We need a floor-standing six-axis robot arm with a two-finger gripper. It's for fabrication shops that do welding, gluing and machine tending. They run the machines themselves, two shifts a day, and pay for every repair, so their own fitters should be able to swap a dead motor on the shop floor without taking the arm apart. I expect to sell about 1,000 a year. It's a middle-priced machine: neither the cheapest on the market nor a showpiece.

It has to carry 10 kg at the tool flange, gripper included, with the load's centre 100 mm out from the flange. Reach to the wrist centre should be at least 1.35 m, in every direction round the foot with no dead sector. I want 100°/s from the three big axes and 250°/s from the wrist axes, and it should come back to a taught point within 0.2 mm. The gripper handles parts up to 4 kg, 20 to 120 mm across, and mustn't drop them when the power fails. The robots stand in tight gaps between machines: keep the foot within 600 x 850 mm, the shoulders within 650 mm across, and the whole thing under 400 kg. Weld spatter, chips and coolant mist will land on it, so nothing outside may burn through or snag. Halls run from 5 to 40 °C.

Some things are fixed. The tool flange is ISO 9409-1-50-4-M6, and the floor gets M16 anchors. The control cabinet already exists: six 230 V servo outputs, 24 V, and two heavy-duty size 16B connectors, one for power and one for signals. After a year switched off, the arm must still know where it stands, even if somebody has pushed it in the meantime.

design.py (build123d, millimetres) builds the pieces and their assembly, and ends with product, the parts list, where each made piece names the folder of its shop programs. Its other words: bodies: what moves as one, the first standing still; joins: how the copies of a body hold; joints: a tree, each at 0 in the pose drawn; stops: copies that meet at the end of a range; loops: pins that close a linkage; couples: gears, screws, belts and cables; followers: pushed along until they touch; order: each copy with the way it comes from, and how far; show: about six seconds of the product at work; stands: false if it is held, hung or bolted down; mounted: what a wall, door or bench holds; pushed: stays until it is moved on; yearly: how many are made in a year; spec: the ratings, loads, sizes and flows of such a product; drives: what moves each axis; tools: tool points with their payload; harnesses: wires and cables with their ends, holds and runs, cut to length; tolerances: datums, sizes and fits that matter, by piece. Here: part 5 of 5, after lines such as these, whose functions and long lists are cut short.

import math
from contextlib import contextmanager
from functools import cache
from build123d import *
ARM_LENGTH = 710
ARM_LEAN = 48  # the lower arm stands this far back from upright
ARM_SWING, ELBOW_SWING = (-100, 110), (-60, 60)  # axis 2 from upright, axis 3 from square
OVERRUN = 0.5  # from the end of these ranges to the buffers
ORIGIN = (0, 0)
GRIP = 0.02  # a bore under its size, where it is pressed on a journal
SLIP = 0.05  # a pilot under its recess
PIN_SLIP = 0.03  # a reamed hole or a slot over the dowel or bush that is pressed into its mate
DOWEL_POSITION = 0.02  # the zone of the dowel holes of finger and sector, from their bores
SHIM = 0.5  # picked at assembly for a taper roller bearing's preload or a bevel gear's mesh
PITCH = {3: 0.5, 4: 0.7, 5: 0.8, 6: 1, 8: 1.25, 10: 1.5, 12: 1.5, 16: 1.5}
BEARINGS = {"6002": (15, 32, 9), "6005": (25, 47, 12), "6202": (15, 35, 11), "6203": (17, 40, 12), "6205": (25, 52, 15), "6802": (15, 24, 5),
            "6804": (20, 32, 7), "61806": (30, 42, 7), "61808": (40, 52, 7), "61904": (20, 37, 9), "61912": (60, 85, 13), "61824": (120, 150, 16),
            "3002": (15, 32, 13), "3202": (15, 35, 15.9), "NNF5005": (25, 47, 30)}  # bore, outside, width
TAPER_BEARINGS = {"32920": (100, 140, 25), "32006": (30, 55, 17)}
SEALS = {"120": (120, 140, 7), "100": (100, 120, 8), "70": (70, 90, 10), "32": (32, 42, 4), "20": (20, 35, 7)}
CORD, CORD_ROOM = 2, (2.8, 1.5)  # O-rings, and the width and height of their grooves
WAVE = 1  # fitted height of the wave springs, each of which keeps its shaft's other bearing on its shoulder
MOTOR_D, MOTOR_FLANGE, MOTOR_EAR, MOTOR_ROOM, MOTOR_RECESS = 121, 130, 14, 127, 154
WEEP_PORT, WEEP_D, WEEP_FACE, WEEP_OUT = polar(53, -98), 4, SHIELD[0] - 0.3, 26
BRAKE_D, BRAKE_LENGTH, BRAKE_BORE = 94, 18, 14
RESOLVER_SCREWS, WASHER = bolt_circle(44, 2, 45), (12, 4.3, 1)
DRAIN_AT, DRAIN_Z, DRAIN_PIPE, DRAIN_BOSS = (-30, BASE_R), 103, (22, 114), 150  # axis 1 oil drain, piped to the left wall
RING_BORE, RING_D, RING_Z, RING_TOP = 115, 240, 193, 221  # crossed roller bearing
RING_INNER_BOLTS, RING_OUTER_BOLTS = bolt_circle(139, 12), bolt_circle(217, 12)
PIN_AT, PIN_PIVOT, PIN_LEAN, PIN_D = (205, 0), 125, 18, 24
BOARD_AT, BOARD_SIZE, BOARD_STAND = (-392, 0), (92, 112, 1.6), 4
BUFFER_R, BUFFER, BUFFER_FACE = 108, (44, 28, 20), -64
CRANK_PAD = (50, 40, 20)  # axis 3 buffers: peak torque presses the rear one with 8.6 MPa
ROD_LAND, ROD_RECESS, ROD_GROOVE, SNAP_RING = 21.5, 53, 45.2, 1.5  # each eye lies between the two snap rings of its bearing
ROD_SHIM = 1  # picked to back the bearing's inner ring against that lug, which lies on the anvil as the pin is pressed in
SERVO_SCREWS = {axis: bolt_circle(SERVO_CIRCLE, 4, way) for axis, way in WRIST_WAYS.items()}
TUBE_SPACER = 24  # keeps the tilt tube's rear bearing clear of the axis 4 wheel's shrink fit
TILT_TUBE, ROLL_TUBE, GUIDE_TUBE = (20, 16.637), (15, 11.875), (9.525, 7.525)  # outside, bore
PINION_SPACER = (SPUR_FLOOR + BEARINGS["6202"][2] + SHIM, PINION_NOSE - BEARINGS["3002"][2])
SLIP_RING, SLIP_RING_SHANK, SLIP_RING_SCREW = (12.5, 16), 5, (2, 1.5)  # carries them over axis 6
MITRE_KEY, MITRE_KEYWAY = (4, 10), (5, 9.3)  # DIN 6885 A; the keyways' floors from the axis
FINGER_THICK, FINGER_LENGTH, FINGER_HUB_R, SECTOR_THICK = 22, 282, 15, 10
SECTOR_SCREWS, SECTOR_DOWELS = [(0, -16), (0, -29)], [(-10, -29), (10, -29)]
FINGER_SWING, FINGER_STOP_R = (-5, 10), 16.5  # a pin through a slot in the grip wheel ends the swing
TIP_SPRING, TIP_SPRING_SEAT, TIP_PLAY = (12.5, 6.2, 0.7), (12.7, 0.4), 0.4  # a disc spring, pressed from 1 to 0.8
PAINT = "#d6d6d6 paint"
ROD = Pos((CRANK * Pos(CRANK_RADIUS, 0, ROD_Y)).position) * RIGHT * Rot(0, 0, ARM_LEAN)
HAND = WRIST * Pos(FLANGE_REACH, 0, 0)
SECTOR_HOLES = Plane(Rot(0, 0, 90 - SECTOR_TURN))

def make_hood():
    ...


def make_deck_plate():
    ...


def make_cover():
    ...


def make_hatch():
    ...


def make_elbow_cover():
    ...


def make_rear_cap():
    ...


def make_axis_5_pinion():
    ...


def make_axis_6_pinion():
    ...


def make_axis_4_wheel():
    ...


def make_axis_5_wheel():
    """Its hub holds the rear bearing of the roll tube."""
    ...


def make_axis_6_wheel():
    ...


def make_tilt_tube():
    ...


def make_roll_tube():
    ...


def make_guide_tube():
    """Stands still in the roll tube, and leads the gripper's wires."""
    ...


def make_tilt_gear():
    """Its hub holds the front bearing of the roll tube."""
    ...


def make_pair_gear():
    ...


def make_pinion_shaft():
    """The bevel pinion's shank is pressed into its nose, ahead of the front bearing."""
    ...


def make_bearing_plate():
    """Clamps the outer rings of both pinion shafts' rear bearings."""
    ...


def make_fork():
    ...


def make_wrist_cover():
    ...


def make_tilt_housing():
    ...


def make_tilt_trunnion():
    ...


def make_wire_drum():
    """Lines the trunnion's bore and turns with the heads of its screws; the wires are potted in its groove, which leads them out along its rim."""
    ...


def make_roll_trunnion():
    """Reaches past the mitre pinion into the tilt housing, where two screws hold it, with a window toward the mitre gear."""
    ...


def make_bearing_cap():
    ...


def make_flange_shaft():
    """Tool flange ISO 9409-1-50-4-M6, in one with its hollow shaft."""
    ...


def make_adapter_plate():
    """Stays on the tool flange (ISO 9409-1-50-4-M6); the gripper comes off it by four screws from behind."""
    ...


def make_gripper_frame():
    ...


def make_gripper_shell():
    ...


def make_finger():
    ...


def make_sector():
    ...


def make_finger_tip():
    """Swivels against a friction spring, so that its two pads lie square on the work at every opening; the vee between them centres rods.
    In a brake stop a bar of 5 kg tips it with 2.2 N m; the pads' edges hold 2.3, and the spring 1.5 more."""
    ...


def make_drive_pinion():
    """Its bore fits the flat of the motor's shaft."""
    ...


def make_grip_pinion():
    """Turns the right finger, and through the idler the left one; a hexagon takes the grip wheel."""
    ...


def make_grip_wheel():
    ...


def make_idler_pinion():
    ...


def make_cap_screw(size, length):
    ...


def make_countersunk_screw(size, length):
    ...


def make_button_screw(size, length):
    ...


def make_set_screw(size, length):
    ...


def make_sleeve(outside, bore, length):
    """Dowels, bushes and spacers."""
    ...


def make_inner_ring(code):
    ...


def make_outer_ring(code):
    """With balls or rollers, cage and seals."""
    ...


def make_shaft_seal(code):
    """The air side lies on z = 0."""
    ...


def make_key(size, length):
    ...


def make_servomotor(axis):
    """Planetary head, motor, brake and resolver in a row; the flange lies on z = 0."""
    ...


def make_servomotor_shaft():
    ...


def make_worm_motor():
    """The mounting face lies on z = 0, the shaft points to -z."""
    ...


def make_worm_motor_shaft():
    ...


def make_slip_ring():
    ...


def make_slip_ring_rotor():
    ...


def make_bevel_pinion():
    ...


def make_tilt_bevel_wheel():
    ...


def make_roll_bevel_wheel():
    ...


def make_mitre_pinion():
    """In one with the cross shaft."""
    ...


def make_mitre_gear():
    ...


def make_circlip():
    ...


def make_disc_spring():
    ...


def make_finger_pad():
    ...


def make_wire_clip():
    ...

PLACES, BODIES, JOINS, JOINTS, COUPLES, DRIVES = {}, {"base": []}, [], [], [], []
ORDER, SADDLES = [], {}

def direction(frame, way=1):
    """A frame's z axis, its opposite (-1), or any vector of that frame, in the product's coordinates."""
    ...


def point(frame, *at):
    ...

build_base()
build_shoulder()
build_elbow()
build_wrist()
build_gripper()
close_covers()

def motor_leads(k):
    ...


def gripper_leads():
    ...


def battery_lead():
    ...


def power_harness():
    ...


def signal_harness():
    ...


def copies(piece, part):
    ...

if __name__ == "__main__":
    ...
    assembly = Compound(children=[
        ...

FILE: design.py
        *copies("Axis 5 pinion", make_axis_5_pinion()),  # Axis 5 pinion
        *copies("Flange motor", make_servomotor(6)),  # Flange motor
        *copies("Flange motor shaft", make_servomotor_shaft()),  # Flange motor shaft
        *copies("Axis 6 pinion", make_axis_6_pinion()),  # Axis 6 pinion
        *copies("Cap screw M5x25", make_cap_screw(5, 25)),  # Cap screw M5x25
        *copies("Axis 4 wheel", make_axis_4_wheel()),  # Axis 4 wheel
        *copies("Tilt tube", make_tilt_tube()),  # Tilt tube
        *copies("Tube spacer", make_sleeve(23.6, 20.1, TUBE_SPACER)),  # Tube spacer
        *copies("Axis 5 wheel", make_axis_5_wheel()),  # Axis 5 wheel
        *copies("Tilt gear", make_tilt_gear()),  # Tilt gear
        *copies("Bearing 6802 outer ring", make_outer_ring("6802")),  # Bearing 6802 outer ring
        *copies("Bearing 6802 inner ring", make_inner_ring("6802")),  # Bearing 6802 inner ring
        *copies("Roll tube", make_roll_tube()),  # Roll tube
        *copies("Axis 6 wheel", make_axis_6_wheel()),  # Axis 6 wheel
        *copies("Pair gear", make_pair_gear()),  # Pair gear
        *copies("Fork", make_fork()),  # Fork
        *copies("Wire clip", make_wire_clip()),  # Wire clip
        *copies("Pinion shaft", make_pinion_shaft()),  # Pinion shaft
        *copies("Bearing 3002 outer ring", make_outer_ring("3002")),  # Bearing 3002 outer ring
        *copies("Bearing 3002 inner ring", make_inner_ring("3002")),  # Bearing 3002 inner ring
        *copies("Bearing 6202 outer ring", make_outer_ring("6202")),  # Bearing 6202 outer ring
        *copies("Bearing 6202 inner ring", make_inner_ring("6202")),  # Bearing 6202 inner ring
        *copies("Pinion spacer", make_sleeve(19, 15.1, PINION_SPACER[1] - PINION_SPACER[0])),  # Pinion spacer
        *copies("Shim 21", make_sleeve(21, 15.1, SHIM)),  # Shim 21
        *copies("Bearing plate", make_bearing_plate()),  # Bearing plate
        *copies("Bevel pinion", make_bevel_pinion()),  # Bevel pinion
        *copies("Bearing 61806 outer ring", make_outer_ring("61806")),  # Bearing 61806 outer ring
        *copies("Bearing 61806 inner ring", make_inner_ring("61806")),  # Bearing 61806 inner ring
        *copies("Tilt housing", make_tilt_housing()),  # Tilt housing
        *copies("Slip ring", make_slip_ring()),  # Slip ring
        *copies("Slip ring rotor", make_slip_ring_rotor()),  # Slip ring rotor
        *copies("Set screw M4x16", make_set_screw(4, 16)),  # Set screw M4x16
        *copies("Drive sleeve", make_sleeve(7, SLIP_RING_SHANK, 6)),  # Drive sleeve
        *copies("Flange shaft", make_flange_shaft()),  # Flange shaft
        *copies("Bearing cap", make_bearing_cap()),  # Bearing cap
        *copies("Shaft seal 32", make_shaft_seal("32")),  # Shaft seal 32
        *copies("Bearing 6005 outer ring", make_outer_ring("6005")),  # Bearing 6005 outer ring
        *copies("Bearing 6005 inner ring", make_inner_ring("6005")),  # Bearing 6005 inner ring
        *copies("Circlip 25", make_circlip()),  # Circlip 25
        *copies("Mitre key", make_key(*MITRE_KEY)),  # Mitre key
        *copies("Mitre gear", make_mitre_gear()),  # Mitre gear
        *copies("Bearing 6203 outer ring", make_outer_ring("6203")),  # Bearing 6203 outer ring
        *copies("Bearing 6203 inner ring", make_inner_ring("6203")),  # Bearing 6203 inner ring
        *copies("Shim 35", make_sleeve(35, 30.1, SHIM)),  # Shim 35
        *copies("Cap screw M3x22", make_cap_screw(3, 22)),  # Cap screw M3x22
        *copies("Tilt trunnion", make_tilt_trunnion()),  # Tilt trunnion
        *copies("Wire drum", make_wire_drum()),  # Wire drum
        *copies("Tilt bevel wheel", make_tilt_bevel_wheel()),  # Tilt bevel wheel
        *copies("Dowel 5x35", make_sleeve(5, 0, 35)),  # Dowel 5x35
        *copies("Cap screw M4x35", make_cap_screw(4, 35)),  # Cap screw M4x35
        *copies("Shim 45", make_sleeve(45, 40.1, SHIM)),  # Shim 45
        *copies("Mitre pinion", make_mitre_pinion()),  # Mitre pinion
        *copies("Bearing 3202 outer ring", make_outer_ring("3202")),  # Bearing 3202 outer ring
        *copies("Bearing 3202 inner ring", make_inner_ring("3202")),  # Bearing 3202 inner ring
        *copies("Countersunk screw M5x8", make_countersunk_screw(5, 8)),  # Countersunk screw M5x8
        *copies("Roll trunnion", make_roll_trunnion()),  # Roll trunnion
        *copies("Roll bevel wheel", make_roll_bevel_wheel()),  # Roll bevel wheel
        *copies("Guide tube", make_guide_tube()),  # Guide tube
        *copies("Guide ring", make_sleeve(11.6, 9.6, 10)),  # Guide ring
        *copies("Guide bush", make_sleeve(GUIDE_TUBE[1], 5.5, 8)),  # Guide bush
        *copies("Cap screw M8x60", make_cap_screw(8, 60)),  # Cap screw M8x60
        *copies("Dowel 6x12", make_sleeve(6, 0, 12)),  # Dowel 6x12
        *copies("Adapter plate", make_adapter_plate()),  # Adapter plate
        *copies("Countersunk screw M6x16", make_countersunk_screw(6, 16)),  # Countersunk screw M6x16
        *copies("Gripper frame", make_gripper_frame()),  # Gripper frame
        *copies("Worm motor", make_worm_motor()),  # Worm motor
        *copies("Worm motor shaft", make_worm_motor_shaft()),  # Worm motor shaft
        *copies("Cap screw M4x8", make_cap_screw(4, 8)),  # Cap screw M4x8
        *copies("Drive pinion", make_drive_pinion()),  # Drive pinion
        *copies("Grip wheel", make_grip_wheel()),  # Grip wheel
        *copies("Grip pinion", make_grip_pinion()),  # Grip pinion
        *copies("Shaft bush", make_sleeve(12, 8 + SLIP, 5)),  # Shaft bush
        *copies("Pinion bush", make_sleeve(18, 12 + SLIP, 6)),  # Pinion bush
        *copies("Idler pinion", make_idler_pinion()),  # Idler pinion
        *copies("Idler bush", make_sleeve(8, 6 + SLIP, 20)),  # Idler bush
        *copies("Dowel 6x32", make_sleeve(6, 0, 32)),  # Dowel 6x32
        *copies("Dowel 6x45", make_sleeve(6, 0, 45)),  # Dowel 6x45
        *copies("Dowel 5x20", make_sleeve(5, 0, 20)),  # Dowel 5x20
        *copies("Finger", make_finger()),  # Finger
        *copies("Sector", make_sector()),  # Sector
        *copies("Finger bush", make_sleeve(14, 10 + SLIP, FINGER_THICK)),  # Finger bush
        *copies("Dowel 10x32", make_sleeve(10, 0, 32)),  # Dowel 10x32
        *copies("Hood", make_hood()),  # Hood
        *copies("Cap screw M5x20", make_cap_screw(5, 20)),  # Cap screw M5x20
        *copies("Deck plate", make_deck_plate()),  # Deck plate
        *copies("Countersunk screw M4x10", make_countersunk_screw(4, 10)),  # Countersunk screw M4x10
        *copies("Cover", make_cover()),  # Cover
        *copies("Countersunk screw M5x16", make_countersunk_screw(5, 16)),  # Countersunk screw M5x16
        *copies("Hatch", make_hatch()),  # Hatch
        *copies("Button screw M4x10", make_button_screw(4, 10)),  # Button screw M4x10
        *copies("Set screw M8x8", make_set_screw(8, 8)),  # Set screw M8x8
        *copies("Rear cap", make_rear_cap()),  # Rear cap
        *copies("Cap screw M4x25", make_cap_screw(4, 25)),  # Cap screw M4x25
        *copies("Elbow cover", make_elbow_cover()),  # Elbow cover
        *copies("Wrist cover", make_wrist_cover()),  # Wrist cover
        *copies("Countersunk screw M4x12", make_countersunk_screw(4, 12)),  # Countersunk screw M4x12
        *copies("Gripper shell", make_gripper_shell()),  # Gripper shell
        *copies("Countersunk screw M4x16", make_countersunk_screw(4, 16)),  # Countersunk screw M4x16
        *copies("Disc spring", make_disc_spring()),  # Disc spring
        *copies("Finger tip", make_finger_tip()),  # Finger tip
        *copies("Dowel 5x30", make_sleeve(5, 0, 30)),  # Dowel 5x30
        *copies("Finger pad", make_finger_pad()),  # Finger pad
    ])

IRON, DUCTILE, CAST_ALLOY, ALLOY = "cast iron", "ductile iron", "aluminium A356", "aluminium 6061-T6"
GEAR_STEEL, SHAFT_STEEL, STEEL = "case-hardening steel 16MnCr5", "alloy steel 42CrMo4", "steel C45"
MADE = [
    (IRON, PAINT, "Base, Gearcase, Upper housing, Platform, Upright, Gearcase lid, Carrier"),
    (DUCTILE, PAINT, "Crank, Buffer ring"),
    (CAST_ALLOY, "aluminium", "Motor housing"),
    (CAST_ALLOY, PAINT, "Hood, Cover, Lower arm, Elbow housing, Elbow cover, Gripper shell"),
    (ALLOY, PAINT, "Elbow cap, Rear cap, Fork, Wrist cover, Bearing cap, Finger, Finger tip"),
    (ALLOY, "aluminium", "Motor shield, Motor plate, Adapter plate, Gripper frame, Guide tube"),
    ("aluminium 7075-T6", PAINT, "Tilt housing"),
    ("steel DC01", PAINT, "Connector plate, Deck plate, Hatch, Bearing keeper"),
    ("steel DC01", "steel", "Bearing plate"),
    ("structural steel S355", PAINT, "Forearm tube, Stop pin, Pin socket, Rod"),
    (GEAR_STEEL, "steel", "Motor pinion, First shaft, First wheel, Second shaft, Second wheel, Axis 4 pinion, Axis 5 pinion, Axis 6 pinion, "
                          "Axis 4 wheel, Axis 5 wheel, Axis 6 wheel, Tilt gear, Pair gear, Drive pinion, Grip wheel, Grip pinion, Idler pinion, Sector"),
    (SHAFT_STEEL, "steel", "Output wheel, Seal ring, Rotor shaft, Crank pin, Pivot, Hollow shaft, Pinion shaft, Tilt trunnion, Roll trunnion, Flange shaft"),
    (SHAFT_STEEL, "blackened steel", "Rod pin"),
    (STEEL, "steel", "Forearm hub, Tube end, Tilt tube, Roll tube"),
    ("acetal (POM)", "white plastic", "Wire drum"),
    ("FR4", "green", "Measuring board"),
]


def threads(places, size, start, end):
    return [{"male": False, "d": size, "pitch": PITCH[size], "from": [*at, start], "to": [*at, end]} for at in places]


def dowelled(frame, face, way, bore, hole):
    """Finger or sector: its dowel holes count from the joint face and the bore, with which they are reamed in one set-up."""
    z = face + way * SECTOR_THICK / 2
    return {"datums": [point(frame, 0, FINGER_HUB_R - 3, face), point(frame, bore / 2, 0, z)],
            "features": [{"at": point(frame, *at, z), "d": d, "position": DOWEL_POSITION}
                         for at, d in ((ORIGIN, bore), *((at, hole) for at in SECTOR_DOWELS))]}


def bought(name, material, finish, grams=None, **more):
    return {"bought": name, "material": material, "finish": finish, **({"grams": grams} if grams else {}), **more}


MAIN_MOTOR = "frameless servo motor 115 x 30, bore 72, 5.1 N m, 3000 rpm, 230 V, 5 A, with thermistor"
MAIN_BRAKE = "flat spring-applied brake 12 N m, 24 V, 0.8 A, bore 14, 94 x 18"
RESOLVER = "brushless resolver size 15, 3 V, 5 kHz, bore 10 with flat, with flange and pilot"
SERVO = "AC servomotor 400 W, 1.27 N m, 3000 rpm (5000 at most), 230 V, 2.4 A, with 24 V brake, resolver, thermistor and planetary head {} to 1"
WORM_MOTOR = "self-locking worm gear motor 24 V 14 rpm, 7 N m, 1.5 A, 58 x 40, shaft 8 x 44 with flat, with two-channel Hall encoder"
CAPSULE = "capsule slip ring 12.5 x 16, 6 ways of 2 A, gold contacts, with leads"
MAIN_BEARING = "bolted crossed roller bearing 115 x 240 x 28, static 135 kN"
BEARING_KINDS = {"6": "deep groove ball", "3": "double-row angular contact ball", "N": "sealed double-row full-complement cylindrical roller"}
STANDARDS = {"Cap screw": "ISO4762", "Countersunk screw": "ISO10642", "Button screw": "ISO7380", "Set screw": "ISO4026", "Dowel": "ISO2338"}
PIECES = {
    **{name: {"folder": name.lower().replace(" ", "_"), "material": material, "finish": finish} for material, finish, names in MADE for name in names.split(", ")},
    **{name: {"bought": name.replace(kind, standard), "finish": "zinc steel"} for name in PLACES for kind, standard in STANDARDS.items() if name.startswith(kind)},
    **{f"Bearing {code} {ring} ring": bought("{} bearing {}, {} x {} x {}".format(BEARING_KINDS[code[0]], code, *size), "bearing steel", "ground steel")
       for code, size in BEARINGS.items() for ring in ("inner", "outer")},
    **{f"Bearing {code} {ring}": bought("taper roller bearing {}, {} x {} x {}".format(code, *size), "bearing steel", "ground steel")
       for code, size in TAPER_BEARINGS.items() for ring in ("cup", "cone")},
    **{f"Shaft seal {code}": bought("rotary shaft seal {} x {} x {}, type A, nbr".format(*size), "rubber", "black rubber") for code, size in SEALS.items()},
    **{f"O-ring {bore}": {"bought": f"ORING {bore}x{CORD}", "material": "rubber NBR", "finish": "black rubber"} for bore in (MOTOR_D, WEEP_D + 1)},
    **{f"Dowel 6x{length}": bought(f"hardened dowel pin 6 m6 x {length}, steel, ISO 8734", "bearing steel", "ground steel") for length in (32, 45)},
    "Circlip 25": bought("shaft circlip DIN 471 25 x 1.2", "spring steel", "blackened spring steel", flexible=True),
    "Circlip 100": bought("shaft circlip DIN 471 100 x 3, groove 96.5 x 3.15", "spring steel", "blackened spring steel", 51),
    **{f"Snap ring {d}": bought(f"snap ring (light circlip) for shafts {d} x {SNAP_RING}", "spring steel", "blackened spring steel", flexible=True) for d in (40, 47, 120)},
    "Snap ring 52": bought(f"snap ring (light circlip) for bores 52 x {SNAP_RING}", "spring steel", "blackened spring steel", flexible=True),
    **{f"Wave spring {d}": bought(f"bearing preload wave washer for a bore of {d}, 3 high, {force} N at {WAVE}", "spring steel", "blackened spring steel")
       for d, force in ((32, 90), (37, 100), (52, 160))},
    "Sealing ring": bought("sheet-steel sealing ring (Nilos AV) for the bearing 32006", "steel", "zinc steel"),
    "Disc spring": bought("disc spring DIN 2093 A, {} x {} x {}, 660 N".format(*TIP_SPRING), "spring steel", "blackened spring steel"),
    **{name: bought("polyurethane buffer pad {} x {} x {}, 92 Shore A".format(*size), "polyurethane rubber", "light grey rubber")
       for name, size in (("Arm buffer", BUFFER), ("Crank buffer", CRANK_PAD))},
    "Main bearing outer ring": bought(MAIN_BEARING, "bearing steel", "ground steel", 3971),
    "Main bearing inner ring": bought(MAIN_BEARING, "bearing steel", "ground steel", 2829, threads=threads(RING_INNER_BOLTS, 8, RING_TOP - RING_Z, 0)),
    "Stator": bought(MAIN_MOTOR, "laminated silicon steel", "steel", 659),
    "End winding": bought(MAIN_MOTOR, "copper, potted", "copper", 185),
    "Magnet rotor": bought(MAIN_MOTOR, "steel ring with neodymium magnets", "nickel", 440),
    "Brake": bought(MAIN_BRAKE, "mild steel S235", "zinc steel", 700, threads=threads(RESOLVER_SCREWS, 3, BRAKE_LENGTH, BRAKE_LENGTH - 7)),
    "Brake disc": bought(MAIN_BRAKE, "steel hub, disc with linings", "black linings", 110),
    "Resolver": bought(RESOLVER, "stainless steel", "steel", 80),
    "Resolver rotor": bought(RESOLVER, "laminated steel", "copper", 30),
    **{kind: bought(SERVO.format(ratio), "aluminium", "black paint", grams, threads=threads(SERVO_SCREWS[axis], 4, 0, 10))
       for kind, axis, ratio, grams in (("Forearm motor", 4, 16, 1900), ("Wrist motor", 5, 4, 1750), ("Flange motor", 6, 3, 1750))},
    **{f"{kind} shaft": bought(SERVO.format(ratio), "steel", "steel", 450) for kind, ratio in (("Forearm motor", 16), ("Wrist motor", 4), ("Flange motor", 3))},
    "Worm motor": bought(WORM_MOTOR, "zinc", "zinc steel", 320),
    "Worm motor shaft": bought(WORM_MOTOR, "steel", "steel", 45),
    "Slip ring": bought(CAPSULE, "PBT", "black plastic", 4),
    "Slip ring rotor": bought(CAPSULE, "PBT", "black plastic", 2),
    "Drive sleeve": bought("rubber sleeve 5 x 7 x 6, nbr", "rubber", "black rubber"),
    "Battery": bought("lithium thionyl chloride pack, three C cells, 10.8 V, 7.7 Ah, with fuse, lug and lead", "lithium cells in a sleeve", "white plastic", 165),
    # A gear works cuts and laps the bevel gears to order; they are no stock parts
    "Bevel pinion": bought("lapped bevel pinion, module 1.25, 15 teeth, shank ground to 10 u6", GEAR_STEEL, "steel"),
    "Tilt bevel wheel": bought("lapped bevel wheel, module 1.25, 60 teeth, six holes", GEAR_STEEL, "steel"),
    "Roll bevel wheel": bought("lapped bevel wheel, module 1.25, 60 teeth, bore 15 U7 with keyway", GEAR_STEEL, "steel"),
    "Mitre pinion": bought("lapped bevel pinion, module 2, 15 teeth, shank ground to 15 k5", GEAR_STEEL, "steel"),
    "Mitre gear": bought("lapped bevel gear, module 2, 18 teeth, bore 15 U7 with keyway", GEAR_STEEL, "steel"),
    "Key": bought("round-ended feather key, 5 wide, 5 high, 12 long", STEEL, "bright steel"),
    "Mitre key": bought("round-ended feather key, 4 wide, 4 high, 10 long", STEEL, "bright steel"),
    **{f"Shim {outside}": bought(f"shim ring DIN 988 {bore} x {outside} x {SHIM}", "steel", "steel") for bore, outside in ((110, 140), (100, 120), (45, 55), (15, 21))},
    "Rod shim": bought(f"shim ring DIN 988 25 x 35 x {ROD_SHIM}", "steel", "steel"),
    **{f"Shim {bore + 5}": bought(f"narrow shim ring {bore} x {bore + 5} x {SHIM}", "steel", "steel") for bore in (30, 40, 47)},
    "Tube spacer": bought("spacer sleeve 20.1 x 23.6 x 24, steel", "steel", "steel"),
    "Pinion spacer": bought("spacer sleeve 15.1 x 19 x 70, steel", "steel", "steel"),
    "Washer M4": bought("large washer {} x {} x {}, steel".format(*WASHER), "steel", "zinc steel"),
    "Lock washer": bought("serrated lock washer DIN 6798 A 4.3", "spring steel", "zinc steel"),
    "Finger pad": bought("brake lining pad 8 x 30 x 2, resin-bonded, free of asbestos", "brake lining", "black linings", 1),
    **{f"{name} bush": bought(f"sintered bronze bush {size}", "sintered bronze", "bronze")
       for name, size in (("Finger", "10 x 14 x 22"), ("Idler", "6 x 8 x 20"), ("Shaft", "8 x 12 x 5"), ("Pinion", "12 x 18 x 6"))},
    "Guide ring": bought("plain bush 9.6 x 11.6 x 10, nylon", "PA6", "white plastic"),
    "Board spacer": bought(f"round spacer M3 x {BOARD_STAND}, bore 3.2, outside 6, nylon", "PA6", "white plastic"),
    "Grommet": bought("cable sealing plug 9 x 6, bore 2.8, nbr", "rubber", "black rubber"),
    "Guide bush": bought("edge protection bush 5.5 x 7.5 x 8, nylon", "PA6", "black plastic"),
    "Wire clip": bought("self-adhesive wire clip 12 x 10, nylon", "PA6", "black plastic"),
    "Tie saddle": bought("cable tie saddle, screw mount M4, nylon", "PA6", "black plastic"),
    **{name: bought(kind, "steel", "zinc steel", threads=[{"male": True, "d": d, "pitch": PITCH[d], "from": [0, 0, 0], "to": [0, 0, -12]}])
       for name, d, kind in (("Oil plug", 12, "screw plug DIN908 M12x1.5, steel, hexagon socket 6"),
                             ("Drain plug", 16, "screw plug DIN908 M16x1.5, steel, hexagon socket 8"),
                             ("Breather plug", 12, "filler plug M12x1.5 with breather valve, steel, hexagon socket 6"))},
    "Drain pipe": bought("extension pipe M16x1.5, male and female, {} x {}, steel".format(*DRAIN_PIPE), "steel", "zinc steel",
                         threads=[*threads([ORIGIN], 16, 0, -15), {**threads([ORIGIN], 16, -DRAIN_PIPE[1], -DRAIN_PIPE[1] - 14)[0], "male": True}]),
    "Socket": bought("heavy-duty panel socket size 16B, 72 contacts, 250 V, 10 A, with coding pins and dust lid", "aluminium", PAINT, 260),
    "Signal socket": bought("heavy-duty panel socket size 16B, 16 contacts, with coding pins and dust lid", "aluminium", PAINT, 260),
}

product = {
    "name": "Six-axis industrial robot with parallel-rod elbow drive",
    "yearly": 1000,
    "pieces": PIECES,
    "bodies": BODIES,
    "joins": JOINS,
    "joints": JOINTS,
    "stops": [*({"joint": joint, "at": drawn + end + math.copysign(OVERRUN, end), "between": ["Lower arm-1", f"{buffer}-{k}"]}
                for joint, drawn, ends, buffer in (("axis 2", -ARM_LEAN, ARM_SWING, "Arm buffer"), ("axis 3", ARM_LEAN, ELBOW_SWING, "Crank buffer"))
                for k, end in enumerate(ends, 1)),
              *({"joint": "stop pin", "at": end, "between": ["Stop pin-1", "Pin socket-1"]} for end in (0, 2 * PIN_LEAN)),
              *({"joint": "gripper", "at": end, "between": ["Grip wheel-1", "Dowel 6x45-1"]} for end in FINGER_SWING)],
    "followers": [{"joint": "stop pin", "between": ["Stop pin-1", "Platform-1"], "pushed": True}],
    "loops": [{"between": ["rod", "elbow"], "at": point(ROD, 0, ARM_LENGTH, 0), "axis": direction(ROD)}],
    "couples": COUPLES,
    "drives": DRIVES,
    "harnesses": [power_harness(), signal_harness(), *map(motor_leads, (1, 2, 3)), *gripper_leads(), battery_lead()],
    "tools": [{"on": "Flange shaft-1", "at": point(HAND, 100, 0, 0), "payload_kg": 10}],  # the rated load's centre
    "tolerances": {"Finger": dowelled(Pos(), FINGER_THICK / 2 - SECTOR_THICK, -1, 14, 5 - GRIP),
                   "Sector": dowelled(SECTOR_HOLES.location, 0, 1, 14 + PIN_SLIP, 5 + PIN_SLIP)},
    "order": ORDER,
    "show": [{"move": {f"axis {k}": angle for k, angle in enumerate(pose, 1)} | {"gripper": grip}, "seconds": seconds} for pose, grip, seconds in (
        ((-40, -68, 36, 0, 58, 0), 4.5, 1.4),
        ((-40, -80, 38, 0, 48, 0), 5, 0.6),
        ((-40, -80, 38, 0, 48, 0), 2, 1),
        ((20, -40, 55, 90, 40, -90), 2, 1.2),
        ((100, -70, 50, 0, 70, 180), 2, 1.4),
        ((100, -70, 50, 0, 70, 180), 4.5, 0.8),
        ((0, 0, 0, 0, 0, 0), 0, 1.4))],
    "stands": False,
    "mounted": ["Base-1"],
    "spec": {"grams": 353000},
}
